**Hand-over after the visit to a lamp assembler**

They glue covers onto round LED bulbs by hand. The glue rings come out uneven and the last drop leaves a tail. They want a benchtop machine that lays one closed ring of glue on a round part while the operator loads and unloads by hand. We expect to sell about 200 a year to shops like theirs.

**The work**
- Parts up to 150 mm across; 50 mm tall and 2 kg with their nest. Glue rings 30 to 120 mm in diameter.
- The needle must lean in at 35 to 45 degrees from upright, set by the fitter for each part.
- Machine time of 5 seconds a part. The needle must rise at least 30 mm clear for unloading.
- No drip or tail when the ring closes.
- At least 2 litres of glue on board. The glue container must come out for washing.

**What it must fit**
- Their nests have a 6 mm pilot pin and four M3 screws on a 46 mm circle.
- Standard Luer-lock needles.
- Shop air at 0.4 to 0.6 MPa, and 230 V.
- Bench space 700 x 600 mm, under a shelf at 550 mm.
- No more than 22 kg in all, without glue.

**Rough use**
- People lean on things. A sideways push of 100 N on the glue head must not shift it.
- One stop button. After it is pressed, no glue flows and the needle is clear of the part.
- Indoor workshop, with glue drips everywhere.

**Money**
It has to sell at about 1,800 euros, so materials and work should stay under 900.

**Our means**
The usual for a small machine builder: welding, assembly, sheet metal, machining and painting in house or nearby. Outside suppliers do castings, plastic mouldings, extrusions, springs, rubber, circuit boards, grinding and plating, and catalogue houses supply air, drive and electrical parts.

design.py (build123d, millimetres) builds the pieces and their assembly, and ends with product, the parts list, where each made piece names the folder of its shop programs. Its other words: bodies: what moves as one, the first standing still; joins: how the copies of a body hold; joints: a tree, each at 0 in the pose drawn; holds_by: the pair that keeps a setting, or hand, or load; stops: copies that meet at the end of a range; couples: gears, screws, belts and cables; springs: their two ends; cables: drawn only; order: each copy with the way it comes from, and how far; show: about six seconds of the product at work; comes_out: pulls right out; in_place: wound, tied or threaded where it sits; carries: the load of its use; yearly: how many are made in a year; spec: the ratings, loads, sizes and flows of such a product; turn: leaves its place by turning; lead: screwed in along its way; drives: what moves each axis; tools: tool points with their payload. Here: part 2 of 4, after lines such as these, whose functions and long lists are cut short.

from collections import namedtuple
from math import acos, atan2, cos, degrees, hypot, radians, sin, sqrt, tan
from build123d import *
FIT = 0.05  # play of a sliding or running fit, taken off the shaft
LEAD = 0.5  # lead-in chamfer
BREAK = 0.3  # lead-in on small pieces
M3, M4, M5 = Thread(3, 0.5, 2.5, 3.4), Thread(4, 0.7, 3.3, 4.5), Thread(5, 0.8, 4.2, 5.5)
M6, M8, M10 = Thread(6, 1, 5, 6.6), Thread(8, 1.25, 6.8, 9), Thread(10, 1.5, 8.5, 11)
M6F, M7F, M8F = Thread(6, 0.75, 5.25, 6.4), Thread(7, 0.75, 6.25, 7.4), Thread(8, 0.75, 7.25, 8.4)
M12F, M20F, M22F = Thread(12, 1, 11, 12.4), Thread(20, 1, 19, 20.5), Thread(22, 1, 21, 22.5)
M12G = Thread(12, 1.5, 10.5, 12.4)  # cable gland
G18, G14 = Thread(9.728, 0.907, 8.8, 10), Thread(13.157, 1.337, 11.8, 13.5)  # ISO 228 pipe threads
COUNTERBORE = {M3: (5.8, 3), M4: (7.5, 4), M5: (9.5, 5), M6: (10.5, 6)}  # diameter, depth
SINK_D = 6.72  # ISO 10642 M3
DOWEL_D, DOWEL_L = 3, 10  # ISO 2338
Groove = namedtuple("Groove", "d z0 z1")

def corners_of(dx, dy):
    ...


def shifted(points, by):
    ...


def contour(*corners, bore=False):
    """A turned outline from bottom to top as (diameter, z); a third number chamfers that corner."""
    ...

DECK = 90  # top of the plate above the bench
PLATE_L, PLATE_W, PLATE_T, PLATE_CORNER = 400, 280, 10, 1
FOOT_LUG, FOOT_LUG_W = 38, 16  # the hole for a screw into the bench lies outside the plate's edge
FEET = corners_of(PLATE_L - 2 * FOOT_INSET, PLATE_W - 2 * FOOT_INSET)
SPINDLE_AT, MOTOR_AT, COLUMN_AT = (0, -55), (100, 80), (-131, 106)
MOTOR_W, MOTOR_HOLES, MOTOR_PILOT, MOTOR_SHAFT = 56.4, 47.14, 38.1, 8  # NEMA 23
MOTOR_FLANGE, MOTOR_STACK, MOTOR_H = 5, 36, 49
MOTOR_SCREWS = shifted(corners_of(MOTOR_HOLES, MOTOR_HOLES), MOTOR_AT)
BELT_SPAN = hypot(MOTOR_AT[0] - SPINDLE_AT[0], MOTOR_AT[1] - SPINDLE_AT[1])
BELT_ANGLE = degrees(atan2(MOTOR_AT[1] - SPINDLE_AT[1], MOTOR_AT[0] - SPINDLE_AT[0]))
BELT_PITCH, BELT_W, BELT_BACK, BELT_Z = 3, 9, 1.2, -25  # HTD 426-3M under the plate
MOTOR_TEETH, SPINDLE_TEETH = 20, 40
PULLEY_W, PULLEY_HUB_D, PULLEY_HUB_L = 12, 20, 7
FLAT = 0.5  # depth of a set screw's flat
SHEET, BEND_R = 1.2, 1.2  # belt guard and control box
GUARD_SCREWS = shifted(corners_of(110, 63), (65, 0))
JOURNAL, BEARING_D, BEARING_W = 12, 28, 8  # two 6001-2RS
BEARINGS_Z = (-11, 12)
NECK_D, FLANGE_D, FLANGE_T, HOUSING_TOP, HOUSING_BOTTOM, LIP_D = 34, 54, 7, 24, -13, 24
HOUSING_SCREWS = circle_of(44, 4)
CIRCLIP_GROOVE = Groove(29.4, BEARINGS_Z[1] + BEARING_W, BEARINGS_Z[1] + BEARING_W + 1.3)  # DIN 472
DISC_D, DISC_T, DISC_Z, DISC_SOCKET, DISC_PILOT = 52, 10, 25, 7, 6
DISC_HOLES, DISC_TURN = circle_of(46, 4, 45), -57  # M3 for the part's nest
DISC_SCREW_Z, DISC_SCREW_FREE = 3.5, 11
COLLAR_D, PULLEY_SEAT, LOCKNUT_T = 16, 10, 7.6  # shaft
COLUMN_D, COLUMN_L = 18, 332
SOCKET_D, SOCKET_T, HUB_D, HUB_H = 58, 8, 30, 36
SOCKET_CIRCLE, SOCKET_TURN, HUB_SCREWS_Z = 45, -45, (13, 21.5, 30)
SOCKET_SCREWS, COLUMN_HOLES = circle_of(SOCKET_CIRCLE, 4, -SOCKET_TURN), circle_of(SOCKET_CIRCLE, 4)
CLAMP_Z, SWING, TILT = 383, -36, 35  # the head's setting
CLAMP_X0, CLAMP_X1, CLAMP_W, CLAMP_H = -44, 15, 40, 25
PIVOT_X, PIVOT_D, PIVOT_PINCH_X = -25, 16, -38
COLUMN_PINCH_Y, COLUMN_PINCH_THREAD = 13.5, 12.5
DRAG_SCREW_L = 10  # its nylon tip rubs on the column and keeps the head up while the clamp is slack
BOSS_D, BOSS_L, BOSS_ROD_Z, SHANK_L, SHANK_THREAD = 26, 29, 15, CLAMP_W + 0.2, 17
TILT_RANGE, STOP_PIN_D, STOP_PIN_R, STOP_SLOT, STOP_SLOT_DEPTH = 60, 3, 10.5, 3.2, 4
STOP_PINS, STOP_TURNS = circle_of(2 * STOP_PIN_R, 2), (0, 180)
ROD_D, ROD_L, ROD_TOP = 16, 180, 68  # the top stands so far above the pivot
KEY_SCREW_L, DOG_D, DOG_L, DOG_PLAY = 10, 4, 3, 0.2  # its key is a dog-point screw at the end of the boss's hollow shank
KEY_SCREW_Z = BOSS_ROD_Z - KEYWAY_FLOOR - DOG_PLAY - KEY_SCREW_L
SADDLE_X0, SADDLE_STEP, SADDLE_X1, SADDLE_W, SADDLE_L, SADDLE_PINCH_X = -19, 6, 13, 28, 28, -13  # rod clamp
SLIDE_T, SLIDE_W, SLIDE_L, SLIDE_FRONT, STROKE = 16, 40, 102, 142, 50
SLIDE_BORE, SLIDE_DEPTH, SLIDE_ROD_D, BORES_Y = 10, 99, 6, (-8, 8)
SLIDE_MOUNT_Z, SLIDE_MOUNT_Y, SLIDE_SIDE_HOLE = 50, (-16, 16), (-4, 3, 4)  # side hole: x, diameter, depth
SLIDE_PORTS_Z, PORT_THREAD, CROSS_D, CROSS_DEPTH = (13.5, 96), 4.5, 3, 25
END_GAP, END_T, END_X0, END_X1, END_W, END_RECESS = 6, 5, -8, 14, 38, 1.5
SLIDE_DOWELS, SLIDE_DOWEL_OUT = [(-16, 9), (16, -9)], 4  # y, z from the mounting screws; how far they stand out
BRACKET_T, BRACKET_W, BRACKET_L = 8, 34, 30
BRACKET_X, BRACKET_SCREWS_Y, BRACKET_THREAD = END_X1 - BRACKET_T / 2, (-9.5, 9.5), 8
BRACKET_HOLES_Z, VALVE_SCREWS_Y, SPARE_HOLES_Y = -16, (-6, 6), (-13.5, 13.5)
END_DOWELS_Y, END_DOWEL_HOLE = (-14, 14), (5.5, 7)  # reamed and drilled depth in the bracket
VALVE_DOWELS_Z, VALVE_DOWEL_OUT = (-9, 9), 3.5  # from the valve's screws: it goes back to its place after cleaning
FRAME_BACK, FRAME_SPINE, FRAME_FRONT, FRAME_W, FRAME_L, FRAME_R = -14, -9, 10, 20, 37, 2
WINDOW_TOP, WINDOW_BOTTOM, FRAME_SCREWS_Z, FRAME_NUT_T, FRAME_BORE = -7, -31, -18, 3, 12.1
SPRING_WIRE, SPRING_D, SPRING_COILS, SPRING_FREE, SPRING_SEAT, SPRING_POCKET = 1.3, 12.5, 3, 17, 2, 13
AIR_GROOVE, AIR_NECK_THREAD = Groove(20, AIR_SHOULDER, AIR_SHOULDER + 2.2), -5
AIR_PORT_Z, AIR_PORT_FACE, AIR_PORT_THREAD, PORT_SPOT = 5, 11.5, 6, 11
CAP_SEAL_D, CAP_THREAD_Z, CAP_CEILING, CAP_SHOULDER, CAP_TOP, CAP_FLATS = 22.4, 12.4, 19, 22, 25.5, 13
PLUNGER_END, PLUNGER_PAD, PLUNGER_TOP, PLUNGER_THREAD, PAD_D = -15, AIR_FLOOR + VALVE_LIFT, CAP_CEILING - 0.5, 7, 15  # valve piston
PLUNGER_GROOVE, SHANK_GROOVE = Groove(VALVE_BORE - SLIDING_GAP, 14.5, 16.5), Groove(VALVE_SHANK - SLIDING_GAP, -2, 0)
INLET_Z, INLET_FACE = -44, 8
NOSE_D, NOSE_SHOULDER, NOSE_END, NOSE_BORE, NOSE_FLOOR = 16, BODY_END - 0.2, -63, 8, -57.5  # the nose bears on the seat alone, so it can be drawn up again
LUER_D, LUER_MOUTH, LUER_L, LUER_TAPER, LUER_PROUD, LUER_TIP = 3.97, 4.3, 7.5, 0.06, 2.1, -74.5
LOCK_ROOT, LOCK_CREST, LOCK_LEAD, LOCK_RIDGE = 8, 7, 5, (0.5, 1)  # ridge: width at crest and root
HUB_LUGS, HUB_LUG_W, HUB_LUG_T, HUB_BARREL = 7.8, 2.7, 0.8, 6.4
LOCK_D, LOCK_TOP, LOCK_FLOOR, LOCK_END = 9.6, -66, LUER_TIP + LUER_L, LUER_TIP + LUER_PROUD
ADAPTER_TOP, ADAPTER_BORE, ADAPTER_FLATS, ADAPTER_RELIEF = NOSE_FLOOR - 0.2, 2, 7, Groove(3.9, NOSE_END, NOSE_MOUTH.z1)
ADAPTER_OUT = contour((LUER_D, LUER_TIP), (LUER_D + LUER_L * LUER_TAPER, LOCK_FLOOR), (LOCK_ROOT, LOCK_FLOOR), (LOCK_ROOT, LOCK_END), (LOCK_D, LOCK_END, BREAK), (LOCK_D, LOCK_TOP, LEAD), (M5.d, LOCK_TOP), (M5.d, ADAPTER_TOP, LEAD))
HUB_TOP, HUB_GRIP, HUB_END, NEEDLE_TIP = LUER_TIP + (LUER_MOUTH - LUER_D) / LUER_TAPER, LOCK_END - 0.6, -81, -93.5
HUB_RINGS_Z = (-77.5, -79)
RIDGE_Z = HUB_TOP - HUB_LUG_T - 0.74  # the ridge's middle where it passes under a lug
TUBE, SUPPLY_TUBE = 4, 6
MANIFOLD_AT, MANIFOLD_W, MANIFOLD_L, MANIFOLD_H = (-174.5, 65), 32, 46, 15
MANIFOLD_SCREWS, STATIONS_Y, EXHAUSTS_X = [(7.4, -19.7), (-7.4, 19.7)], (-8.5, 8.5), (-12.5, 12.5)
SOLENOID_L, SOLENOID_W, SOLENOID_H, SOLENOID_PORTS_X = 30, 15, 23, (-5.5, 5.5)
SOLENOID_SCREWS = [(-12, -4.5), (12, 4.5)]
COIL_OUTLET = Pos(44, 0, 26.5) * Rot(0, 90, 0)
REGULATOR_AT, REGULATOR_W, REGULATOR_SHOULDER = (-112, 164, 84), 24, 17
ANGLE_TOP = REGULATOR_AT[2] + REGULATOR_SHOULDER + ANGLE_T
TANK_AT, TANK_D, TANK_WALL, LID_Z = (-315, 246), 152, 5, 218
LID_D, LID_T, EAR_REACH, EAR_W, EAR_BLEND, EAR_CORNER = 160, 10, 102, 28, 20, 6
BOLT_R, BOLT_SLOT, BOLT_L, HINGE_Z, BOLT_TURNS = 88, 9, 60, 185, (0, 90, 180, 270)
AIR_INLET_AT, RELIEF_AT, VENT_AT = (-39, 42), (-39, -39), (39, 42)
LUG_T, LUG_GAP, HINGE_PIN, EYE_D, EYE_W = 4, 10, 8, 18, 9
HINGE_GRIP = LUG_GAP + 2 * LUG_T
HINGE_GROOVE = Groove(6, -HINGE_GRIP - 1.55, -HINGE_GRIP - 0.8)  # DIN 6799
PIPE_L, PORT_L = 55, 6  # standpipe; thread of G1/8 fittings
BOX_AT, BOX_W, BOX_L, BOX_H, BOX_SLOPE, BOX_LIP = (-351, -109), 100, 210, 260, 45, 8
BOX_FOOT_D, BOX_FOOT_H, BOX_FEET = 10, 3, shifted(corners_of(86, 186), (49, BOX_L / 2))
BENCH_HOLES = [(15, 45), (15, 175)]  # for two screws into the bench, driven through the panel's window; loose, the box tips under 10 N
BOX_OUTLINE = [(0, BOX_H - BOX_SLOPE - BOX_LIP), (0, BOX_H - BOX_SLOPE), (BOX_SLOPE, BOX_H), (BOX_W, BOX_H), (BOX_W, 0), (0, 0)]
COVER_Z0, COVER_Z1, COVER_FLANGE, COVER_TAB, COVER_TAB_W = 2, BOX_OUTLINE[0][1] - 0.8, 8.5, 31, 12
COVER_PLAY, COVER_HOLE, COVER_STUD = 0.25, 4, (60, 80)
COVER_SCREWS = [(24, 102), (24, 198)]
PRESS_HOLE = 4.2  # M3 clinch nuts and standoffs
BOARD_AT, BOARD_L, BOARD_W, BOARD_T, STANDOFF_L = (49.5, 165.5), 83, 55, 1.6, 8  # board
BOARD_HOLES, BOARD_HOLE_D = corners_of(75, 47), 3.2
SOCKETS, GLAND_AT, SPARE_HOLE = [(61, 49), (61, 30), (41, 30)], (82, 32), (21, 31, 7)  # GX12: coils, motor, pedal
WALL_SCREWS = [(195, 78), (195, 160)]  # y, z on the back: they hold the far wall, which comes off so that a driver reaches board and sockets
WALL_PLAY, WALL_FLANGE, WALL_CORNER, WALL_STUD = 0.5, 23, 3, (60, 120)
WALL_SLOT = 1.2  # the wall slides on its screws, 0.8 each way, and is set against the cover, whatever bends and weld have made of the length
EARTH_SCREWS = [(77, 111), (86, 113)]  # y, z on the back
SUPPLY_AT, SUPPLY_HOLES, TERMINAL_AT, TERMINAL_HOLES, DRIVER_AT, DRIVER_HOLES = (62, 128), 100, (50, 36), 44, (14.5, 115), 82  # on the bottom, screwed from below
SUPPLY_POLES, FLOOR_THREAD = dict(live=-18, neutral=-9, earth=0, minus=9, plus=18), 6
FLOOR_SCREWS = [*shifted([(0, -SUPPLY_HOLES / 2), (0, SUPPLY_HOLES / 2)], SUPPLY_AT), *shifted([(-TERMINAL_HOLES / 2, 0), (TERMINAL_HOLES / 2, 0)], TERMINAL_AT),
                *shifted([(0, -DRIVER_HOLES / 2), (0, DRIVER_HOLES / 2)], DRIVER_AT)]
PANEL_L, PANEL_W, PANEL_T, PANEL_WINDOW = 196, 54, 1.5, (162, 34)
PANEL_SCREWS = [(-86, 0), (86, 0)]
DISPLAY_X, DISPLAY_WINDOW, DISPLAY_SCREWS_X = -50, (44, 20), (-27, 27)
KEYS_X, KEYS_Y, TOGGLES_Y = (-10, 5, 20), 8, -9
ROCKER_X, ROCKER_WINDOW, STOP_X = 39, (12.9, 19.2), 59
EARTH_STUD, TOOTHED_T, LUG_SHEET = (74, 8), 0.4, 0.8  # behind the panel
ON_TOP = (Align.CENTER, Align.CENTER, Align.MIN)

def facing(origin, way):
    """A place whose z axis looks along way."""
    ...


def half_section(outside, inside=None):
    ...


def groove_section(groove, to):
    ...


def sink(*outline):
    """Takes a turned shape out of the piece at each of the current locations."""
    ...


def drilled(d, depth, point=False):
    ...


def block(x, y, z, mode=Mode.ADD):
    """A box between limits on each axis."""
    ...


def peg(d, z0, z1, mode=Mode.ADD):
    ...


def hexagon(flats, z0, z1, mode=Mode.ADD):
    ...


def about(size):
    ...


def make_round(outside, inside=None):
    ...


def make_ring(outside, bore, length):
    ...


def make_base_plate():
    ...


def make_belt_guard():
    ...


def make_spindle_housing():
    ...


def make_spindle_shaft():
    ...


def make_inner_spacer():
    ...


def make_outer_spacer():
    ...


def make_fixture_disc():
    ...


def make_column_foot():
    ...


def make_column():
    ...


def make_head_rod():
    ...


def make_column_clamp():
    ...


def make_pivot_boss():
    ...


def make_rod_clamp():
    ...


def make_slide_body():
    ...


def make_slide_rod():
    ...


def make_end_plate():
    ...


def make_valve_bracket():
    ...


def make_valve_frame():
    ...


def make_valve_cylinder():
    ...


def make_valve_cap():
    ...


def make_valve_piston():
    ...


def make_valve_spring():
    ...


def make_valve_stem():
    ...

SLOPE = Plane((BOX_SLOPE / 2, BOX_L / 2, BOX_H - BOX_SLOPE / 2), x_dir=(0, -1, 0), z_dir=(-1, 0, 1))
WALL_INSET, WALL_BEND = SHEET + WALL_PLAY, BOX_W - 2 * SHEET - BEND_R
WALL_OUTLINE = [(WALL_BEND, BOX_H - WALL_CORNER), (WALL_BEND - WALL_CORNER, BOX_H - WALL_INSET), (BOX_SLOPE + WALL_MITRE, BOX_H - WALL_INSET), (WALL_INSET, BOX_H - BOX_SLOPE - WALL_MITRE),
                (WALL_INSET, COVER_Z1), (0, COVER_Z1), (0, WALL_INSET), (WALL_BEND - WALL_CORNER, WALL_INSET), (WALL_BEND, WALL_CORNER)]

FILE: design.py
def make_box_shell():
    lip, knee, brow, top, heel, toe = BOX_OUTLINE
    mitre = SHEET * tan(radians(22.5))
    inside = [(SHEET, lip[1]), (SHEET, knee[1] - mitre), (brow[0] + mitre, BOX_H - SHEET), (BOX_W - SHEET, BOX_H - SHEET), (BOX_W - SHEET, SHEET), (0, SHEET)]
    with BuildPart() as shell:
        with BuildSketch(Plane.XZ.offset(-SHEET)):
            with BuildLine():
                FilletPolyline(*BOX_OUTLINE, radius=BEND_R + SHEET)
                FilletPolyline(*inside, radius=BEND_R)
                Line(lip, inside[0])
                Line(toe, inside[-1])
            make_face()
        extrude(amount=BOX_L - SHEET, dir=(0, 1, 0))
        with BuildSketch(SLOPE):  # under the panel
            RectangleRounded(*PANEL_WINDOW, 2)
            with Locations(*PANEL_SCREWS):
                Circle(PRESS_HOLE / 2)
        extrude(amount=-SHEET, mode=Mode.SUBTRACT)
        with BuildSketch(Plane.YZ.offset(BOX_W)):
            with Locations(*EARTH_SCREWS):
                Circle(M3.clear / 2)
            with Locations(*WALL_SCREWS):
                SlotCenterToCenter(WALL_SLOT, M3.clear)
        extrude(amount=-SHEET, mode=Mode.SUBTRACT)
        for size, holes in ((M3, FLOOR_SCREWS), (M5, BENCH_HOLES)):
            with Locations(*[(x, y, SHEET) for x, y in holes]):
                drilled(size.clear, SHEET)
    return shell.part


def make_socket_end():
    with BuildPart() as end:
        with BuildSketch() as outline:
            Polygon(*reversed(BOX_OUTLINE[1:]), align=None)
            fillet(outline.vertices().filter_by(lambda v: v.X + v.Y > 1), BEND_R + SHEET)
        extrude(amount=SHEET)
        for d, holes in ((COVER_HOLE, COVER_SCREWS), (PRESS_HOLE, shifted(BOARD_HOLES, BOARD_AT)), (M12F.clear, SOCKETS), (M12G.clear, [GLAND_AT]), (SPARE_HOLE[2], [SPARE_HOLE[:2]])):
            with Locations(*holes):
                Hole(d / 2)
    return end.part


def make_box_end():
    """The far wall: it lies inside the shell, with a flange against the back."""
    back = BOX_W - SHEET
    with BuildPart() as end:
        with BuildSketch():
            Polygon(*WALL_OUTLINE, align=None)
        extrude(amount=SHEET)
        with BuildSketch(Plane.XZ.offset(-WALL_CORNER)) as flange:
            Polygon((WALL_BEND - SHEET, 0), (back, 0), (back, WALL_FLANGE), (back - SHEET, WALL_FLANGE), (back - SHEET, SHEET), (WALL_BEND - SHEET, SHEET), align=None)
            fillet(flange.vertices().sort_by_distance((back, 0, 0))[0], BEND_R + SHEET)
            fillet(flange.vertices().sort_by_distance((back - SHEET, SHEET, 0))[0], BEND_R)
        extrude(amount=BOX_H - 2 * WALL_CORNER, dir=(0, 1, 0))
        for d, holes in ((COVER_HOLE, COVER_SCREWS), (M3.d, [WALL_STUD])):
            with Locations(*holes):
                Hole(d / 2)
        with Locations(*[facing((back, z, BOX_L - y), (1, 0, 0)) for y, z in WALL_SCREWS]):
            drilled(PRESS_HOLE, SHEET)
    return end.part


def make_box_cover():
    length = BOX_L - 2 * (SHEET + COVER_PLAY)
    with BuildPart() as cover:
        with BuildSketch(Plane.XY.offset(COVER_Z0)):
            with Locations((COVER_TAB, BOX_L / 2)):
                RectangleRounded(2 * COVER_TAB, length, BEND_R + SHEET)
                RectangleRounded(2 * (COVER_TAB - SHEET), length - 2 * SHEET, BEND_R, mode=Mode.SUBTRACT)
        extrude(amount=COVER_Z1 - COVER_Z0)
        with BuildSketch(Plane.XZ):
            Rectangle(COVER_FLANGE, BOX_H, align=Align.MIN)
            with Locations(*[(0, z) for _, z in COVER_SCREWS]):
                Rectangle(COVER_TAB, COVER_TAB_W, align=(Align.MIN, Align.CENTER))
            with Locations(*COVER_SCREWS):
                Circle(PRESS_HOLE / 2, mode=Mode.SUBTRACT)
        extrude(amount=-BOX_L, mode=Mode.INTERSECT)
        with Locations(facing((SHEET, *COVER_STUD), (1, 0, 0))):
            drilled(M3.d, SHEET)
    return cover.part


def make_panel():
    with BuildPart() as panel:
        with BuildSketch():
            RectangleRounded(PANEL_L, PANEL_W, 2)
            with Locations((DISPLAY_X, 0)):
                Rectangle(*DISPLAY_WINDOW, mode=Mode.SUBTRACT)
            with Locations((ROCKER_X, 0)):
                Rectangle(*ROCKER_WINDOW, mode=Mode.SUBTRACT)
        extrude(amount=PANEL_T)
        with Locations(*PANEL_SCREWS, *[(DISPLAY_X + x, 0) for x in DISPLAY_SCREWS_X]):
            Hole(M3.clear / 2)
        with Locations(*[(x, KEYS_Y) for x in KEYS_X]):
            Hole(M7F.clear / 2)
        with Locations(*[(x, TOGGLES_Y) for x in KEYS_X]):
            Hole(M6F.clear / 2)
        with Locations((STOP_X, 0)):
            Hole(M12F.clear / 2)
        with Locations(EARTH_STUD):
            Hole(M3.d / 2)
    return panel.part


def make_controller_board():
    with BuildPart() as board:
        Box(BOARD_L, BOARD_W, BOARD_T, align=ON_TOP)
        with Locations(*BOARD_HOLES):
            Hole(BOARD_HOLE_D / 2)
    return board.part


# ================================================================ standard parts
def make_cap_screw(thread, length):  # ISO 4762
    d = thread.d
    head, key = {3: (5.5, 2.5), 4: (7, 3), 5: (8.5, 4), 6: (10, 5)}[d]
    with BuildPart() as screw:
        revolve(half_section(contour((d, -length, d / 10), (d, 0), (head, 0), (head, d, d / 10))), Axis.Z)
        hexagon(key, 0.45 * d, d, Mode.SUBTRACT)
    return screw.part


def make_dome_screw(thread, length, cross=False):  # ISO 7380, or ISO 7045 with a cross recess
    d = thread.d
    head, high, key = (5.6, 2.4, 3) if cross else {3: (5.7, 1.65, 2), 4: (7.6, 2.2, 2.5), 8: (14, 4.4, 5)}[d]
    with BuildPart() as screw:
        with BuildSketch(Plane.XZ):
            with BuildLine():
                rim, crown = (head / 2, high * (0.45 if cross else 0.15)), (0.62 * key, high)
                Polyline(crown, (0, high), (0, -length), (0.4 * d, -length), (d / 2, d / 10 - length), (d / 2, 0), (head / 2, 0), rim)
                RadiusArc(crown, rim, head / 2)
            make_face()
        revolve(axis=Axis.Z)
        if cross:
            with PolarLocations(0, 2, angular_range=180):
                block(about(key), about(0.7), (0.8, high), Mode.SUBTRACT)
        else:
            hexagon(key, 0.3 * high, high, Mode.SUBTRACT)
    return screw.part


def make_sunk_screw(length):  # ISO 10642 M3
    with BuildPart() as screw:
        revolve(half_section(contour((M3.d, -length, BREAK), (M3.d, (M3.d - SINK_D) / 2), (SINK_D, 0))), Axis.Z)
        hexagon(2, -1.3, 0, Mode.SUBTRACT)
    return screw.part


def make_set_screw(thread, length):  # ISO 4026
    with BuildPart() as screw:
        revolve(half_section(contour((thread.d, -length, 0.12 * thread.d), (thread.d, 0))), Axis.Z)
        hexagon(thread.d / 2, -0.5 * min(length, 1.5 * thread.d), 0, Mode.SUBTRACT)
    return screw.part


def make_key_screw():  # ISO 4028
    with BuildPart() as screw:
        revolve(half_section(contour((DOG_D, -KEY_SCREW_L, 0.2), (DOG_D, DOG_L - KEY_SCREW_L), (M6.d, DOG_L - KEY_SCREW_L, 0.7), (M6.d, 0))), Axis.Z)
        hexagon(3, -3.5, 0, Mode.SUBTRACT)
    return screw.part


def make_dowel(d, length):
    return make_round(contour((d, 0, BREAK), (d, length, BREAK)))


def make_nut(thread, flats, height):
    corners = flats / cos(radians(30))
    with BuildPart() as nut:
        revolve(half_section([(flats, 0), (corners, flats / 22), (corners, height - flats / 22), (flats, height)]), Axis.Z)
        hexagon(flats, 0, height, Mode.INTERSECT)
        Hole(thread.d / 2)
    return nut.part


def make_nylon_nut():  # ISO 10511 M4
    with BuildPart() as nut:
        revolve(half_section([(6.8, 0), (8, 0.35), (8, 2.9), (6.6, 3.3), (6.6, 4.4), (5.6, 5)]), Axis.Z)
        hexagon(7, 0, 5, Mode.INTERSECT)
        Hole(M4.d / 2)
    return nut.part


def make_o_ring(bore, cord):
    with BuildPart() as ring:
        Torus((bore + cord) / 2, cord / 2)
    return ring.part


def make_bearing_outer():  # 6001-2RS with its seals
    return make_round(contour((BEARING_D, 0, BREAK), (BEARING_D, BEARING_W, BREAK)), [(LIP_D, 0), (LIP_D, 0.3), (17.7, 0.3), (17.7, BEARING_W - 0.3), (LIP_D, BEARING_W - 0.3), (LIP_D, BEARING_W)])


def make_circlip():  # DIN 472, 28 x 1.2
    with BuildPart() as clip:
        with BuildSketch():
            Circle(CIRCLIP_GROOVE.d / 2)
            with Locations((0.5, 0)):
                Circle(12.3, mode=Mode.SUBTRACT)
            with Locations((11.8, -4.2), (11.8, 4.2)):
                Circle(2.1)
                Circle(1, mode=Mode.SUBTRACT)
            Rectangle(20, 4.6, align=(Align.MIN, Align.CENTER), mode=Mode.SUBTRACT)
        extrude(amount=1.2)
    return clip.part


def make_locknut():  # GUK, with a nylon ring
    with BuildPart() as nut:
        revolve(half_section([(18, 0), (18, 2), (21, 2), (21, LOCKNUT_T - 1.4), (17, LOCKNUT_T)]), Axis.Z)
        Hole(M12F.d / 2)
        with PolarLocations(9, 4):
            block((0, 3), about(3), (0, LOCKNUT_T), Mode.SUBTRACT)
    return nut.part


def make_foot_lug(z0, z1):
    """The lug through which a foot is screwed to the bench."""
    with BuildPart() as lug:
        with BuildSketch(Plane.XY.offset(z0)):
            with Locations((FOOT_LUG / 2, 0)):
                SlotCenterToCenter(FOOT_LUG, FOOT_LUG_W)
            with Locations((FOOT_LUG, 0)):
                Circle(M5.clear / 2, mode=Mode.SUBTRACT)
        extrude(amount=z1 - z0)
    return lug.part


def make_foot_pad():
    with BuildPart() as pad:
        revolve(half_section(contour((41, 0, 1), (41, 4))), Axis.Z)
        add(make_foot_lug(0, 4))
    return pad.part


def make_foot():
    with BuildPart() as foot:
        revolve(half_section(contour((42, 4), (42, 7, 1), (18, 15), (M10.d, 15), (M10.d, DECK - 2, 1))), Axis.Z)
        hexagon(14, 15, 21)
        revolve(half_section([(14, 21), (12, 25), (M10.d, 25)]), Axis.Z)
        add(make_foot_lug(4, 7))
    return foot.part


def make_motor_section(z0, z1):
    """The motor's square with the four scallops that clear its screws."""
    with BuildPart() as section:
        with BuildSketch(Plane.XY.offset(z0)) as outline:
            Rectangle(MOTOR_W, MOTOR_W)
            with Locations(*corners_of(MOTOR_W + 1, MOTOR_W + 1)):
                RectangleRounded(20, 20, 5, mode=Mode.SUBTRACT)
            fillet(outline.vertices().filter_by(lambda v: max(abs(v.X), abs(v.Y)) > MOTOR_W / 2 - 0.1), 2)
        extrude(amount=z1 - z0)
    return section.part


def make_motor_flange():
    with BuildPart() as flange:
        with BuildSketch():
            RectangleRounded(MOTOR_W, MOTOR_W, 4)
        extrude(amount=MOTOR_FLANGE)
        peg(MOTOR_PILOT, -1.6, 0)
        Hole((MOTOR_SHAFT + FIT) / 2)
        with Locations(*corners_of(MOTOR_HOLES, MOTOR_HOLES)):
            Hole(M4.clear / 2)
    return flange.part


def make_motor_stator():
    with BuildPart() as stator:
        add(make_motor_section(MOTOR_FLANGE, MOTOR_STACK))
        Hole(16)
    return stator.part


def make_motor_cap():
    with BuildPart() as cap:
        add(make_motor_section(MOTOR_STACK, MOTOR_H))
        chamfer(cap.edges().group_by(Axis.Z)[-1], 0.6)
        Hole((MOTOR_SHAFT + FIT) / 2)
        peg(11, MOTOR_H - 4, MOTOR_H, Mode.SUBTRACT)
        with Locations(facing((-MOTOR_W / 2, 0, MOTOR_STACK + 4), (-1, 0, 0))):
            peg(7.5, 0, 2)
    return cap.part


def make_motor_rotor():
    end = BELT_Z - PULLEY_W / 2 - 1
    with BuildPart() as rotor:
        revolve(half_section(contour((MOTOR_SHAFT, end, LEAD), (MOTOR_SHAFT, MOTOR_FLANGE + 0.1), (31.6, MOTOR_FLANGE + 0.1), (31.6, MOTOR_STACK - 0.1), (MOTOR_SHAFT, MOTOR_STACK - 0.1), (MOTOR_SHAFT, MOTOR_H - 3, LEAD))), Axis.Z)
        block((MOTOR_SHAFT / 2 - FLAT, MOTOR_SHAFT), about(MOTOR_SHAFT), (end, -8), Mode.SUBTRACT)
    return rotor.part


def pulley_radius(teeth):
    """Over the teeth, 0.38 under the pitch line (HTD 3M)."""
    return teeth * BELT_PITCH / radians(360) - 0.38


def make_pulley(teeth, bore):
    radius = pulley_radius(teeth)
    with BuildPart() as pulley:
        with BuildSketch():
            Circle(radius)
            with PolarLocations(radius - 0.3, teeth):
                Circle(0.95, mode=Mode.SUBTRACT)
        extrude(amount=PULLEY_W / 2, both=True)
        with Locations((0, 0, -PULLEY_W / 2), (0, 0, PULLEY_W / 2 - 1)):
            peg(2 * radius + 5, 0, 1)
        peg(PULLEY_HUB_D, PULLEY_W / 2, PULLEY_W / 2 + PULLEY_HUB_L)
        Hole(bore / 2)
        with Locations(facing((PULLEY_HUB_D / 2, 0, (PULLEY_W + PULLEY_HUB_L) / 2), (1, 0, 0))):
            drilled(M4.d, PULLEY_HUB_D / 2)
    return pulley.part


def make_belt():
    large, small = pulley_radius(SPINDLE_TEETH), pulley_radius(MOTOR_TEETH)
    turn = acos((large - small) / BELT_SPAN)
    with BuildPart() as belt:
        with BuildSketch():
            for grown, mode in ((BELT_BACK, Mode.ADD), (0, Mode.SUBTRACT)):
                a, b = large + grown, small + grown
                upper = [(a * cos(turn), a * sin(turn)), (BELT_SPAN + b * cos(turn), b * sin(turn))]
                lower = [(x, -y) for x, y in upper]
                with BuildLine():
                    Line(*upper)
                    ThreePointArc(upper[1], (BELT_SPAN + b, 0), lower[1])
                    Line(*lower)
                    ThreePointArc(lower[0], (-a, 0), upper[0])
                make_face(mode=mode)
            runs = range(4 * BELT_PITCH, int(BELT_SPAN) - 2 * BELT_PITCH, BELT_PITCH)  # teeth on the free runs only
            with Locations(*[((large - 0.3) * cos(turn) + s * sin(turn), side * ((large - 0.3) * sin(turn) - s * cos(turn))) for s in runs for side in (-1, 1)]):
                Circle(0.85)
        extrude(amount=BELT_W / 2, both=True)
    return belt.part


def make_rod_knob():  # DIN 653
    with BuildPart() as knob:
        revolve(half_section(contour((M6.d, -8, 0.6), (M6.d, 0), (24, 0, LEAD), (24, 5, LEAD))), Axis.Z)
        with PolarLocations(12.2, 36):
            peg(1, 0, 5, Mode.SUBTRACT)
    return knob.part


def make_tip_adapter():  # male Luer lock
    start, (crest, root) = RIDGE_Z - LOCK_LEAD, LOCK_RIDGE
    with BuildPart() as ridge:
        with BuildLine():
            Helix(LOCK_LEAD, 2 * LOCK_LEAD, LOCK_CREST / 2, center=(0, 0, start))
        with BuildSketch(Plane.XZ):
            side = [(LOCK_CREST / 2, crest / 2), (LOCK_ROOT / 2 + 0.25, root / 2 + (root - crest) / 4)]
            Polygon(*[(r, start - h) for r, h in side], *[(r, start + h) for r, h in reversed(side)], align=None)
        sweep(is_frenet=True)
        block(about(LOCK_D), about(LOCK_D), (LOCK_END, LOCK_FLOOR + LEAD), Mode.INTERSECT)
    with BuildPart() as adapter:
        revolve(half_section(ADAPTER_OUT), Axis.Z)
        revolve(groove_section(ADAPTER_RELIEF, LOCK_D), Axis.Z, mode=Mode.SUBTRACT)
        hexagon(ADAPTER_FLATS, LOCK_TOP, NOSE_END)
        with PolarLocations(0, 2):
            add(ridge.part)
        peg(ADAPTER_BORE, LUER_TIP, ADAPTER_TOP, Mode.SUBTRACT)
    return adapter.part


def make_needle():  # female Luer lock
    outside = contour((1.2, NEEDLE_TIP), (1.2, HUB_END), (6.8, HUB_END, LEAD), (8, HUB_GRIP), (HUB_BARREL, HUB_GRIP), (HUB_BARREL, HUB_TOP))
    inside = [(0.84, NEEDLE_TIP), (0.84, HUB_TOP - LUER_L - 1), (LUER_MOUTH - LUER_L * LUER_TAPER, HUB_TOP - LUER_L), (LUER_MOUTH, HUB_TOP)]
    with BuildPart() as needle:
        with BuildSketch(Plane.XY.offset(HUB_TOP)):
            Circle(HUB_LUGS / 2)
            Rectangle(2 * HUB_LUGS, HUB_LUG_W, mode=Mode.INTERSECT)
            Circle(HUB_BARREL / 2 - LEAD, mode=Mode.SUBTRACT)
        extrude(amount=-HUB_LUG_T)
        revolve(half_section(outside, inside), Axis.Z)
        for z in HUB_RINGS_Z:
            revolve(groove_section(Groove(HUB_BARREL, z, z + 0.4), LOCK_D), Axis.Z, mode=Mode.SUBTRACT)
    return needle.part


def stud_length(thread):
    return {M5: 3.5, G18: PORT_L, G14: 8}[thread]


def make_push_in(thread, flats, height, tube, bore=2.5):
    with BuildPart() as fitting:
        revolve(half_section(contour((thread.d, -stud_length(thread), LEAD), (thread.d, 0), (flats - 0.4, 0), (flats - 0.4, height, LEAD))), Axis.Z)
        hexagon(flats, 0, 0.7 * height)
        peg(tube + 0.2, 1.5, height, Mode.SUBTRACT)
        peg(bore, -stud_length(thread), 0, Mode.SUBTRACT)
        Hole(min(bore, tube - 1.5) / 2)
    return fitting.part


def make_collar(d, tube):
    """The release ring of a push-in fitting."""
    return make_round(contour((tube + 2.5, 0), (tube + 2.5, 1), (d, 1), (d, 1 + d / 6, LEAD)), [(tube + 0.2, 0), (tube + 0.2, 1 + d / 6)])


def make_elbow(thread, d, rise, reach, tube):
    """A push-in elbow; its branch looks along x."""
    with BuildPart() as elbow:
        revolve(half_section(contour((thread.d, -stud_length(thread), LEAD), (thread.d, 0), (d - 1, 0), (d - 1, rise + d / 2 + 0.5, 1))), Axis.Z)
        hexagon(d - 0.8, 0, 2.5)
        with Locations(facing((0, 0, rise), (1, 0, 0))):
            peg(d - 2.5, 0, reach / 3)
            peg(d, reach / 3, reach)
            peg(tube + 0.2, reach / 3, reach, Mode.SUBTRACT)
            peg(tube - 1.6, 0, reach, Mode.SUBTRACT)
        peg(tube - 1.5, -stud_length(thread), rise + tube / 2, Mode.SUBTRACT)
    return elbow.part

def make_throttle_needle():
    with BuildPart() as needle:
        revolve(half_section(contour((6.5, 0), (6.5, 2, BREAK), (3, 2), (3, 4.5), (5.5, 4.5, BREAK), (5.5, 8.5, LEAD))), Axis.Z)
    return needle.part


def make_manifold():
    with BuildPart() as manifold:
        Box(MANIFOLD_W, MANIFOLD_L, MANIFOLD_H, align=ON_TOP)
        with Locations(*MANIFOLD_SCREWS):
            Hole(M3.clear / 2)
        with Locations(*[facing((x, -MANIFOLD_L / 2, 6), (0, -1, 0)) for x in EXHAUSTS_X]):
            drilled(M5.d, 6)
            drilled(3, MANIFOLD_L - 8)
        with Locations(*[facing((0, s * MANIFOLD_L / 2, MANIFOLD_H / 2), (0, s, 0)) for s in (-1, 1)]):
            drilled(G18.d, 7.5)
            drilled(5, MANIFOLD_L / 2)
        with Locations(*[(0, y, MANIFOLD_H) for y in STATIONS_Y]):
            with Locations((0, 0), *[(x, 0) for x in EXHAUSTS_X]):
                drilled(2.5, 9)
            with Locations(*SOLENOID_SCREWS):
                drilled(M3.d, 6.5)
    return manifold.part


def make_solenoid_valve():
    with BuildPart() as valve:
        Box(SOLENOID_L, SOLENOID_W, SOLENOID_H, align=ON_TOP)
        with Locations(*[(x, y, SOLENOID_H) for x, y in SOLENOID_SCREWS]):
            sink((M3.clear, -SOLENOID_H), (M3.clear, -3), (5.6, -3), (5.6, 0))
        with Locations(*[(x, 0, SOLENOID_H) for x in SOLENOID_PORTS_X]):
            drilled(M5.d, 5)
        with Locations(*[facing((x, -SOLENOID_W / 2, 4), (0, -1, 0)) for x in (-5, 5)]):
            drilled(2.2, SOLENOID_W)
    return valve.part


def make_solenoid_cap():
    with BuildPart() as cap:
        block((-SOLENOID_L / 2 - 4, -SOLENOID_L / 2), about(SOLENOID_W), (2, SOLENOID_H - 1))
        chamfer(cap.edges().group_by(Axis.X)[0], 1.2)
    return cap.part


def make_solenoid_coil():
    with BuildPart() as coil:
        block((SOLENOID_L / 2, 28), about(SOLENOID_W), (1, SOLENOID_H - 1))
        block((28, 44), about(SOLENOID_W - 1), (3, SOLENOID_H - 3))
        block((24, 44), about(SOLENOID_W - 2), (SOLENOID_H - 3, 32))
        with Locations(*[(x, 0) for x in (30, 34, 38, 42)]):
            block(about(1.6), about(SOLENOID_W), (3, 15))
        with Locations((19.5, 0)):
            peg(5, SOLENOID_H - 1, SOLENOID_H + 1)
        with Locations((36, 0)):
            peg(5, 32, 33.5)
        with Locations(COIL_OUTLET):
            hexagon(8, 0, 3)
    return coil.part


def make_silencer():
    with BuildPart() as silencer:
        peg(M5.d, -stud_length(M5), 0)
        hexagon(10, 0, 3)
        revolve(half_section(contour((9, 3), (9, 5, 1))), Axis.Z)
        peg(3, -stud_length(M5), 2, Mode.SUBTRACT)
    return silencer.part


def make_regulator():
    """Ports on x, knob on z."""
    half = REGULATOR_W / 2
    with BuildPart() as regulator:
        block(about(REGULATOR_W), about(REGULATOR_W), (-11, 9))
        chamfer(regulator.edges(), 2.5)
        revolve(half_section(contour((REGULATOR_W, 9), (REGULATOR_W, REGULATOR_SHOULDER, LEAD), (M20F.d, REGULATOR_SHOULDER), (M20F.d, 24), (18, 24), (17.5, 40, 1.5))), Axis.Z)
        with PolarLocations(9.3, 12):
            peg(1.6, 26, 40, Mode.SUBTRACT)
        with Locations(facing((half, 0, 0), (1, 0, 0)), facing((-half, 0, 0), (-1, 0, 0))):
            drilled(G18.d, PORT_L + 1.5)
            drilled(4, half)
        with Locations(facing((0, -half, 0), (0, -1, 0))):
            hexagon(4, -2, 0, Mode.SUBTRACT)
    return regulator.part


def make_gauge():
    with BuildPart() as gauge:
        hexagon(10, 0, 5)
        revolve(half_section(contour((29, 5, 2.5), (29, 17, LEAD))), Axis.Z)
        peg(26, 16, 17, Mode.SUBTRACT)
    return gauge.part


def make_ring_nut():
    with BuildPart() as nut:
        add(make_ring(27, M20F.d, 4.5))
        with PolarLocations(14, 12):
            peg(2.5, 0, 4.5, Mode.SUBTRACT)
    return nut.part


def make_sleeve_valve():
    with BuildPart() as valve:
        peg(G18.d, -PORT_L, 0)
        peg(11, 0, 27)
        hexagon(13, 27, 36)
        Hole(2.5)
        peg(G18.d, 36 - PORT_L - 1.5, 36, Mode.SUBTRACT)
    return valve.part


def make_valve_sleeve():
    return make_round(contour((17, 2, LEAD), (17, 6), (14.5, 9), (14.5, 19), (17, 22), (17, 26, LEAD)), [(11, 2), (11, 26)])


def make_standpipe():
    return make_round(contour((G18.d, 0, LEAD), (G18.d, PORT_L), (10.2, PORT_L), (10.2, PIPE_L - PORT_L), (G18.d, PIPE_L - PORT_L), (G18.d, PIPE_L, LEAD)), [(6, 0), (6, PIPE_L)])


def make_air_plug():
    with BuildPart() as plug:
        revolve(half_section(contour((G18.d, -PORT_L, LEAD), (G18.d, 9), (8.5, 10), (8.5, 13), (6.5, 14), (6.5, 16), (8.5, 17), (8.5, 19), (7.5, 19), (7.5, 24, LEAD))), Axis.Z)
        hexagon(11, 0, 7)
        Hole(2.25)
    return plug.part


def make_relief_valve():
    with BuildPart() as valve:
        revolve(half_section(contour((G18.d, -PORT_L, LEAD), (G18.d, 0), (11, 0), (11, 10), (12.5, 10, LEAD), (12.5, 21, 2), (5, 21), (5, 23, LEAD))), Axis.Z)
        hexagon(12, 0, 8)
        peg(4, -PORT_L, 6, Mode.SUBTRACT)
    return valve.part


def make_vent_cock():
    with BuildPart() as cock:
        revolve(half_section(contour((G18.d, -PORT_L, LEAD), (G18.d, 0), (12, 0), (12, 30, 1), (9, 30), (6.5, 44, 1))), Axis.Z)
        with Locations((0, 0, 0), (0, 0, 22)):
            hexagon(12.5, 0, 6)
        with Locations(facing((0, 0, 11), (0, -1, 0))):
            peg(8, 0, 10)
            block(about(4), about(4), (10, 12.5))
            hexagon(7, 12.5, 15)
        peg(4, -PORT_L, 42, Mode.SUBTRACT)  # the air leaves through the sintered cone
    return cock.part


def make_vent_handle():
    with BuildPart() as handle:
        with BuildSketch():
            Circle(4.5)
            with Locations((20, 0)):
                SlotOverall(34, 8)
            Rectangle(4, 4, mode=Mode.SUBTRACT)
        extrude(amount=2.5)
    return handle.part


def make_swing_bolt():  # DIN 444, eye on y
    with BuildPart() as bolt:
        revolve(half_section(contour((M8.d, 0), (M8.d, BOLT_L, 0.8))), Axis.Z)
        with Locations(facing((0, 0, 0), (0, 1, 0))):
            peg(EYE_D, *about(EYE_W))
            Hole(HINGE_PIN / 2)
    return bolt.part


def make_hinge_pin():
    with BuildPart() as pin:
        revolve(half_section(contour((HINGE_PIN - FIT, -22, LEAD), (HINGE_PIN - FIT, 0), (12, 0), (12, 2, LEAD))), Axis.Z)
        revolve(groove_section(HINGE_GROOVE, EYE_D), Axis.Z, mode=Mode.SUBTRACT)
    return pin.part


def make_hinge_clip():  # DIN 6799
    with BuildPart() as clip:
        with BuildSketch():
            Circle(6)
            Circle(HINGE_GROOVE.d / 2, mode=Mode.SUBTRACT)
            Rectangle(7, 5.3, align=(Align.MIN, Align.CENTER), mode=Mode.SUBTRACT)
        extrude(amount=0.7)
    return clip.part


def make_eye_nut():
    with BuildPart() as nut:
        revolve(half_section([(16, 0), (16, 3), (13, 9)]), Axis.Z)
        with Locations(facing((0, 0, 19.5), (0, 1, 0))):
            Torus(13.15, 3.15)
        peg(M8.d, 0, 16, Mode.SUBTRACT)
    return nut.part


def make_socket(pins):  # GX12
    with BuildPart() as socket:
        revolve(half_section(contour((9, -12), (9, -8), (M12F.d, -8, LEAD), (M12F.d, 0), (15, 0), (15, 1.5, BREAK), (M12F.d, 1.5), (M12F.d, 7, BREAK))), Axis.Z)
        peg(9.2, 1, 7, Mode.SUBTRACT)
        with PolarLocations(2.5, pins):
            peg(1, 1, 6)
    return socket.part


def make_socket_plug():  # GX12
    with BuildPart() as plug:
        revolve(half_section(contour((15, 2.5, LEAD), (15, 10, LEAD), (11.5, 10), (11.5, 21), (9, 24), (9, 28, LEAD))), Axis.Z)
        peg(M12F.d, 2.5, 7, Mode.SUBTRACT)
        block(about(12), about(4), (24, 27.5))
    return plug.part


def make_cable_gland():
    with BuildPart() as gland:
        revolve(half_section(contour((M12G.d, -8), (M12G.d, 5.5), (16.7, 5.5), (16.7, 17), (12, 22))), Axis.Z)
        hexagon(15, 0, 3.5)
        Hole(3.25)
    return gland.part


def make_mains_plug():
    with BuildPart() as plug:
        with BuildSketch():
            Polygon((-22, -4.5), (-12, -6), (-6, -14), (8, -14), (8, 14), (-6, 14), (-12, 6), (-22, 4.5), align=None)
        extrude(amount=18)
        chamfer(plug.edges().filter_by(Plane.XY), 1.5)
        with Locations((0, -6.3, 5.5), (0, 6.3, 5.5), (0, 0, 12.5)):
            block((8, 24), about(1.5), about(5))
    return plug.part


def make_power_supply():
    with BuildPart() as supply:
        block(about(55), (-52, 66), (0, 32))
        block(about(46), (-65, -52), (0, 14))
        with Locations(*[(x, -59) for x in SUPPLY_POLES.values()]):
            peg(6, 12, 14, Mode.SUBTRACT)
        with Locations(*[(0, y) for y in range(-40, 60, 8)]):
            block(about(40), about(3), (31, 32), Mode.SUBTRACT)
        with Locations(*[(0, y) for y in about(SUPPLY_HOLES)]):
            peg(M3.d, 0, FLOOR_THREAD, Mode.SUBTRACT)
    return supply.part


def make_terminal_block():
    with BuildPart() as terminals:
        block(about(TERMINAL_HOLES + 8), about(14), (0, FLOOR_THREAD))
        block(about(34), about(14), (0, 14))
        block((5, 15), about(12), (14, 19))
        with Locations(*[(x, y) for x in (-11, 0) for y in (-3.5, 3.5)]):
            peg(4.5, 11, 14, Mode.SUBTRACT)
        with Locations(*[(x, 0) for x in about(TERMINAL_HOLES)]):
            Hole(M3.d / 2)
    return terminals.part


def make_stepper_driver():
    with BuildPart() as driver:
        block(about(DRIVER_HOLES + 9), about(22), (0, FLOOR_THREAD))
        block(about(70), about(22), (0, 50))
        with Locations((-17, 0), (17, 0)):
            block(about(30), about(9), (50, 58))
        with Locations(*[(0, 11, z) for z in range(8, 48, 6)]):
            block(about(70), about(8), about(3), Mode.SUBTRACT)
        with Locations(*[(x, 0) for x in about(DRIVER_HOLES)]):
            Hole(M3.d / 2)
    return driver.part


def make_earth_lug():
    with BuildPart() as lug:
        with BuildSketch():
            Circle(3)
            Rectangle(10, 3.5, align=(Align.MIN, Align.CENTER))
            Circle(1.6, mode=Mode.SUBTRACT)
        extrude(amount=LUG_SHEET)
        block((6, 11), about(3.5), (0, 3.2))
    return lug.part


def make_toothed_washer():  # DIN 6797 A
    with BuildPart() as washer:
        add(make_ring(6, 3.2, TOOTHED_T))
        with PolarLocations(2.3, 6):
            block((0, 1), about(0.9), (0, TOOTHED_T), Mode.SUBTRACT)
    return washer.part


def make_display():
    with BuildPart() as display:
        with BuildSketch():
            RectangleRounded(62, 27, 3)
        extrude(amount=3)
        block(about(DISPLAY_WINDOW[0] - 0.4), about(DISPLAY_WINDOW[1] - 0.4), (-11, 0))
        block(about(40), about(14), (0.5, 3), Mode.SUBTRACT)
        with Locations(*[(x, 0) for x in DISPLAY_SCREWS_X]):
            Hole(M3.clear / 2)
    return display.part


def make_display_glass():
    with BuildPart() as glass:
        block(about(40), about(14), (0.5, 1.5))
    return glass.part


def make_key():
    with BuildPart() as key:
        revolve(half_section(contour((9.5, -10), (9.5, 0), (M7F.d, 0), (M7F.d, 4.5), (5.5, 4.5), (5.5, 8, LEAD))), Axis.Z)
        block(about(6), about(0.6), (-15, -10))
    return key.part


def make_toggle():
    with BuildPart() as toggle:
        revolve(half_section(contour((M6F.d, 0), (M6F.d, 6), (2, 6), (2.8, 14.5, 0.8))), Axis.Z)
        block(about(13), about(8), (-10, 0))
        block(about(10), about(0.8), (-15, -10))
    return toggle.part


def make_rocker():
    with BuildPart() as rocker:
        block(about(19), about(12.7), (-11, 0))
        block(about(21), about(15), (0, 2))
        block(about(7.8), about(4.8), (-17.1, -11))
        with BuildSketch(Plane.XZ):  # barbs behind the panel
            Polygon((-9.5, -7), (9.5, -7), (10.1, -PANEL_T), (-10.1, -PANEL_T), align=None)
        extrude(amount=3, both=True)
        with BuildSketch(Plane.XZ):
            Polygon((-8.3, 2), (8.3, 2), (8.3, 5), (0, 3.1), (-8.3, 3.1), align=None)
        extrude(amount=5, both=True)
    return rocker.part


def make_stop_button():
    with BuildPart() as button:
        revolve(half_section(contour((10, -20), (10, -9), (M12F.d, -9), (M12F.d, 0), (15, 0), (15, 3, LEAD), (12, 3), (12, 8, 1))), Axis.Z)
        block(about(7), about(0.6), (-25, -20))
    return button.part


def make_cable_tie(d):
    with BuildPart() as tie:
        peg(d + 1.6, -1.25, 1.25)
        block((d / 2, d / 2 + 3), about(3.5), about(3.5))
        Hole(d / 2)
    return tie.part


# ================================================================ places
FOOTINGS = [Pos(x, y, 0) * Rot(0, 0, 90 if y > 0 else -90) for x, y in FEET]  # lugs to the front and to the rear
SPINDLE = Pos(*SPINDLE_AT, DECK)
SHAFT = SPINDLE * Rot(0, 0, DISC_TURN)
MOTOR = Pos(*MOTOR_AT, DECK)
SPINDLE_PULLEY = SHAFT * Pos(0, 0, BELT_Z) * Rot(180, 0, 0)
MOTOR_PULLEY = MOTOR * Pos(0, 0, BELT_Z)
GUARD = SPINDLE * Pos(0, 0, -PLATE_T) * Rot(0, 0, BELT_ANGLE)
COLUMN = Pos(*COLUMN_AT, DECK) * Rot(0, 0, SOCKET_TURN)
CLAMP = Pos(*COLUMN_AT, CLAMP_Z) * Rot(0, 0, SWING)
BOSS = CLAMP * Pos(PIVOT_X, -CLAMP_W / 2, 0) * Rot(0, -TILT, 0) * Rot(90, 0, 0)
HEAD = CLAMP * Pos(PIVOT_X, -CLAMP_W / 2 - BOSS_ROD_Z, 0) * Rot(0, -TILT, 0)  # z runs up the rod
SLIDE = HEAD * Pos(SADDLE_X1 + SLIDE_T / 2, 0, -SLIDE_FRONT)
SADDLE = HEAD * Pos(0, 0, SLIDE_MOUNT_Z - SLIDE_FRONT)
BORES = [SLIDE * Pos(0, y, 0) for y in BORES_Y]
THROTTLES = [SLIDE * Pos(0, -SLIDE_W / 2, z) * Rot(90, 0, 0) * Rot(0, 0, turn) for z, turn in zip(SLIDE_PORTS_Z, (80, 100))]
END = SLIDE * Pos(0, 0, -END_GAP)
BRACKET = END * Pos(BRACKET_X, 0, -END_T)
VALVE = BRACKET * Pos(BRACKET_T / 2 - FRAME_BACK, 0, BRACKET_HOLES_Z - FRAME_SCREWS_Z)
AIR_ELBOW = VALVE * Pos(0, AIR_PORT_FACE, AIR_PORT_Z) * Rot(-90, 0, 0) * Rot(0, 0, -70)
GLUE_INLET = VALVE * Pos(0, INLET_FACE, INLET_Z) * Rot(-90, 0, 0) * Rot(0, 0, -170)
MANIFOLD = Pos(*MANIFOLD_AT, DECK)
SOLENOIDS = [MANIFOLD * Pos(0, y, MANIFOLD_H) for y in STATIONS_Y]
PUSH_INS = [at * Pos(x, 0, SOLENOID_H) for at in SOLENOIDS for x in SOLENOID_PORTS_X] + [VALVE * Pos(0, 0, CAP_TOP)]
ANGLE = Pos(REGULATOR_AT[0], PLATE_W / 2, ANGLE_TOP)
TANK = Pos(*TANK_AT, 0)
LID = TANK * Pos(0, 0, LID_Z + LID_T)
HINGES = [TANK * Rot(0, 0, turn) * Pos(BOLT_R, 0, HINGE_Z) for turn in BOLT_TURNS]
HINGE_PINS = [at * Pos(0, -HINGE_GRIP / 2, 0) * Rot(90, 0, 0) for at in HINGES]
REGULATORS = [Pos(*REGULATOR_AT), LID * Pos(*AIR_INLET_AT, PIPE_L - 2 * PORT_L + REGULATOR_W / 2) * Rot(0, 0, 25) * Rot(0, 90, 0)]
SLEEVE = REGULATORS[0] * Pos(REGULATOR_W / 2, 0, 0) * Rot(0, 90, 0)
OUTLET = REGULATORS[0] * Pos(-REGULATOR_W / 2, 0, 0) * Rot(0, -90, 0)
SUPPLY_ELBOWS = [SLEEVE * Pos(0, 0, 36) * Rot(0, 0, 95), MANIFOLD * Pos(0, MANIFOLD_L / 2, MANIFOLD_H / 2) * Rot(-90, 0, 0) * Rot(0, 0, -90)]
BOX = Pos(*BOX_AT, BOX_FOOT_H)
NEAR, FAR = BOX * Rot(90, 0, 0), BOX * Pos(0, BOX_L, 0) * Rot(90, 0, 0)  # x, and height as y; z looks to the front
BACK = BOX * Location(Plane.YZ.offset(BOX_W))
PANEL = BOX * Location(SLOPE) * Pos(0, 0, PANEL_T)
BOARD = NEAR * Pos(*BOARD_AT, -STANDOFF_L) * Rot(180, 0, 0)
EARTHS = [*[BACK * Pos(y, z, -SHEET) * Rot(180, 0, 90) for y, z in EARTH_SCREWS], PANEL * Pos(*EARTH_STUD, -PANEL_T) * Rot(180, 0, 90), BOX * Pos(SHEET, *COVER_STUD) * Rot(0, 90, 0),
          FAR * Pos(*WALL_STUD, SHEET) * Rot(0, 0, -90)]
SUPPLY, DRIVER = BOX * Pos(*SUPPLY_AT, SHEET), BOX * Pos(*DRIVER_AT, SHEET) * Rot(0, 0, -90)
PLUG = Pos(-231, -84, 0) * Rot(0, 0, 125)
FLIP = Rot(180, 0, 0)
PUSH_IN_H, ELBOW_RISE, ELBOW_REACH, SUPPLY_RISE, SUPPLY_REACH, OUTLET_H, THROTTLE_RISE = 8, 8, 14, 10, 16, 15, 7.5
INLET_RISE, THROTTLE_REACH = 10, 11.5
SET_SCREW_Z = (PULLEY_W + PULLEY_HUB_L) / 2


def point(place, x=0, y=0, z=0):
    return (place * Pos(x, y, z)).position


def way(place, x, y, z):
    return (point(place, x, y, z) - place.position).normalized()


def branch(place, rise, reach):
    return place * facing((reach, 0, rise), (1, 0, 0))


def middle(groove):
    return Pos(0, 0, (groove.z0 + groove.z1) / 2)


def along_tubes(at, direction):
    return Location(Plane(at, x_dir=Vector(1, 0, 0) - direction.normalized() * direction.normalized().X, z_dir=direction))


# The four air tubes climb together behind the head rod, and part at the tie over the pivot.
CLIMB = [Vector(p) for p in ((-177, 65, 166), (-185, 67, 204), (-194, 72, 250), (-199, 78, 300), (-194, 104, 341), (-188, 126, 368), (-186, 136, 394), (-183, 131, 412), (-181, 118, 421), (-178, 100, 423))]
CLIMB_AT = [along_tubes(b, c - a) for a, b, c in zip([CLIMB[0], *CLIMB], CLIMB, [*CLIMB[1:], CLIMB[-1] + Vector(6, -20, -3)])]
# From there the glue valve's pair hangs free in a bow to the front: 227 and 243 long, of which the full stroke takes 209 and 224.
# When the reach is set, all four are drawn on through their ties from the loop behind the rod.
PAIR_AT = HEAD * Location(Plane((97, -36, -50), x_dir=(0, 1, 0), z_dir=(0.3, 0, -0.95)))

if __name__ == "__main__":
    m3_nut, panel_nut, m3_pan_6, m3_pan_8 = make_nut(M3, 5.5, 2.4), make_nut(M12F, 14, FRAME_NUT_T), make_dome_screw(M3, 6, cross=True), make_dome_screw(M3, 8, cross=True)
    clinch_nut = make_round([(PRESS_HOLE, -0.9), (PRESS_HOLE, 0), (6.3, 0), (6.3, 1.5)], [(M3.d, -0.9), (M3.d, 1.5)])
    clinch_stud, dowel = make_round(contour((M3.d, 0), (M3.d, 8, BREAK))), make_dowel(DOWEL_D, DOWEL_L)
    assembly = Compound(children=[
        Pos(0, 0, DECK) * make_base_plate(),  # Base plate-1
        *[at * make_foot() for at in FOOTINGS],  # Foot
        *[at * make_foot_pad() for at in FOOTINGS],  # Foot pad
        *[Pos(x, y, DECK - PLATE_T) * FLIP * make_nut(M10, 16, 8.4) for x, y in FEET],  # Foot nut
        MOTOR * make_motor_flange(),  # Motor flange-1
        MOTOR * make_motor_stator(),  # Motor stator-1
        MOTOR * make_motor_cap(),  # Motor cap-1
        MOTOR * make_motor_rotor(),  # Motor rotor-1
        *[Pos(x, y, DECK + MOTOR_FLANGE) * make_cap_screw(M4, 22) for x, y in MOTOR_SCREWS],  # Motor screw
        *[Pos(x, y, DECK - PLATE_T) * FLIP * make_ring(9, 4.3, 0.8) for x, y in MOTOR_SCREWS],  # Motor washer
        *[Pos(x, y, DECK - PLATE_T - 0.8) * FLIP * make_nylon_nut() for x, y in MOTOR_SCREWS],  # Motor nut
        MOTOR_PULLEY * make_pulley(MOTOR_TEETH, MOTOR_SHAFT + FIT),  # Motor pulley-1
        SPINDLE_PULLEY * make_pulley(SPINDLE_TEETH, PULLEY_SEAT),  # Spindle pulley-1
        *[at * facing((d / 2 - FLAT + 6, 0, SET_SCREW_Z), (1, 0, 0)) * make_set_screw(M4, 6) for at, d in ((MOTOR_PULLEY, MOTOR_SHAFT), (SPINDLE_PULLEY, PULLEY_SEAT))],  # Pulley screw
        SPINDLE * Pos(0, 0, BELT_Z) * Rot(0, 0, BELT_ANGLE) * make_belt(),  # Belt-1
        GUARD * make_belt_guard(),  # Belt guard-1
        *[GUARD * Pos(x, y, -SHEET) * FLIP * m3_pan_6 for x, y in GUARD_SCREWS],  # Guard screw
        SPINDLE * make_spindle_housing(),  # Spindle housing-1
        *[SPINDLE * Pos(x, y, FLANGE_T - COUNTERBORE[M4][1]) * make_cap_screw(M4, 12) for x, y in HOUSING_SCREWS],  # Housing screw
        *[SPINDLE * Pos(0, 0, z) * make_bearing_outer() for z in BEARINGS_Z],  # Bearing outer ring
        *[SPINDLE * Pos(0, 0, z) * make_ring(17.1, JOURNAL, BEARING_W) for z in BEARINGS_Z],  # Bearing inner ring
        SPINDLE * Pos(0, 0, BEARINGS_Z[0] + BEARING_W) * make_outer_spacer(),  # Outer spacer-1
        SPINDLE * Pos(0, 0, BEARINGS_Z[0] + BEARING_W) * make_inner_spacer(),  # Inner spacer-1
        SPINDLE * Pos(0, 0, CIRCLIP_GROOVE.z0) * make_circlip(),  # Circlip-1
        SHAFT * make_spindle_shaft(),  # Spindle shaft-1
        SHAFT * Pos(0, 0, BEARINGS_Z[0] - LOCKNUT_T) * make_locknut(),  # Locknut-1
        SHAFT * Pos(0, 0, DISC_Z) * make_fixture_disc(),  # Fixture disc-1
        SHAFT * facing((JOURNAL / 2 - FLAT + 10, 0, DISC_Z + DISC_SCREW_Z), (1, 0, 0)) * make_set_screw(M4, 10),  # Disc screw-1

        COLUMN * make_column_foot(),  # Column foot-1
        *[COLUMN * Pos(x, y, SOCKET_T - COUNTERBORE[M5][1]) * make_cap_screw(M5, 12) for x, y in SOCKET_SCREWS],  # Column screw
        *[COLUMN * facing(((COLUMN_D - FIT) / 2 + 6, 0, z), (1, 0, 0)) * make_set_screw(M6, 6) for z in HUB_SCREWS_Z],  # Column set screw
        COLUMN * make_column(),  # Column-1
        CLAMP * make_column_clamp(),  # Column clamp-1
        CLAMP * facing((CLAMP_X1 - COUNTERBORE[M6][1], COLUMN_PINCH_Y, 0), (1, 0, 0)) * make_cap_screw(M6, 20),  # Column pinch screw-1
        CLAMP * facing((0, -(COLUMN_D - FIT) / 2 - DRAG_SCREW_L, 0), (0, -1, 0)) * make_set_screw(M6, DRAG_SCREW_L),  # Drag screw-1
        CLAMP * Pos(PIVOT_PINCH_X, 0, -CLAMP_H / 2) * FLIP * make_cap_screw(M6, 25),  # Pivot pinch screw-1
        BOSS * make_pivot_boss(),  # Pivot boss-1
        *[BOSS * Pos(x, y, 0.5 - STOP_SLOT_DEPTH) * make_dowel(STOP_PIN_D, 16) for x, y in STOP_PINS],  # Stop pin
        BOSS * Pos(0, 0, KEY_SCREW_Z) * FLIP * make_key_screw(),  # Key screw-1
        BOSS * Pos(0, 0, -SHANK_L) * FLIP * make_ring(24, 8.4, 2),  # Pivot washer-1
        BOSS * Pos(0, 0, -SHANK_L - 2) * FLIP * make_dome_screw(M8, 16),  # Pivot screw-1
        BOSS * Pos(0, 0, BOSS_ROD_Z + (ROD_D - FIT) / 2 + 8) * make_rod_knob(),  # Rod knob-1
        HEAD * Pos(0, 0, ROD_TOP - ROD_L) * make_head_rod(),  # Head rod-1
        SADDLE * make_rod_clamp(),  # Rod clamp-1
        SADDLE * facing((SADDLE_PINCH_X, COUNTERBORE[M5][1] - SADDLE_W / 2, 0), (0, -1, 0)) * make_cap_screw(M5, 20),  # Rod pinch screw-1

        SLIDE * make_slide_body(),  # Slide body-1
        *[SLIDE * facing((SLIDE_T / 2 - COUNTERBORE[M3][1], y, SLIDE_MOUNT_Z), (1, 0, 0)) * make_cap_screw(M3, 20) for y in SLIDE_MOUNT_Y],  # Slide screw
        *[at * make_slide_rod() for at in BORES],  # Slide rod
        *[SADDLE * facing((SADDLE_X1 + SLIDE_DOWEL_OUT, y, z), (-1, 0, 0)) * dowel for y, z in SLIDE_DOWELS],  # Dowel
        *[END * Pos(BRACKET_X, y, -DOWEL_L) * dowel for y in END_DOWELS_Y],  # Dowel
        *[VALVE * facing((FRAME_BACK + VALVE_DOWEL_OUT, 0, FRAME_SCREWS_Z + z), (-1, 0, 0)) * dowel for z in VALVE_DOWELS_Z],  # Dowel
        *[at * make_elbow(M5, 9, THROTTLE_RISE, THROTTLE_REACH, TUBE) for at in THROTTLES],  # Throttle
        *[branch(at, THROTTLE_RISE, THROTTLE_REACH) * make_collar(9, TUBE) for at in THROTTLES],  # Throttle collar
        *[at * Pos(0, 0, THROTTLE_RISE + 5) * make_throttle_needle() for at in THROTTLES],  # Throttle needle
        END * make_end_plate(),  # End plate-1
        *[END * Pos(0, y, -END_T) * FLIP * make_sunk_screw(10) for y in BORES_Y],  # Rod screw
        BRACKET * make_valve_bracket(),  # Valve bracket-1
        *[END * Pos(BRACKET_X, y, 0) * make_cap_screw(M3, 12) for y in BRACKET_SCREWS_Y],  # Bracket screw

        VALVE * make_valve_frame(),  # Valve frame-1
        *[VALVE * facing((FRAME_SPINE, y, FRAME_SCREWS_Z), (1, 0, 0)) * make_dome_screw(M3, 12) for y in VALVE_SCREWS_Y],  # Valve screw
        *[VALVE * Pos(0, 0, z) * Rot(0, 0, 30) * panel_nut for z in (WINDOW_TOP - FRAME_NUT_T, WINDOW_BOTTOM)],  # Frame nut
        VALVE * make_valve_cylinder(),  # Valve cylinder-1
        VALVE * middle(AIR_GROOVE) * make_o_ring(20, 1.5),  # Cap seal-1
        VALVE * Rot(0, 0, -45) * make_valve_cap(),  # Valve cap-1
        VALVE * make_valve_piston(),  # Valve piston-1
        VALVE * middle(PLUNGER_GROOVE) * make_o_ring(15, 1.5),  # Valve piston seal-1
        VALVE * middle(SHANK_GROOVE) * make_o_ring(4, 1.5),  # Shank seal-1
        VALVE * Pos(0, 0, SPRING_SEAT) * make_valve_spring(),  # Valve spring-1
        VALVE * Pos(0, 0, PLUNGER_END) * FLIP * m3_nut,  # Stop nut-1
        VALVE * make_valve_stem(),  # Valve stem-1
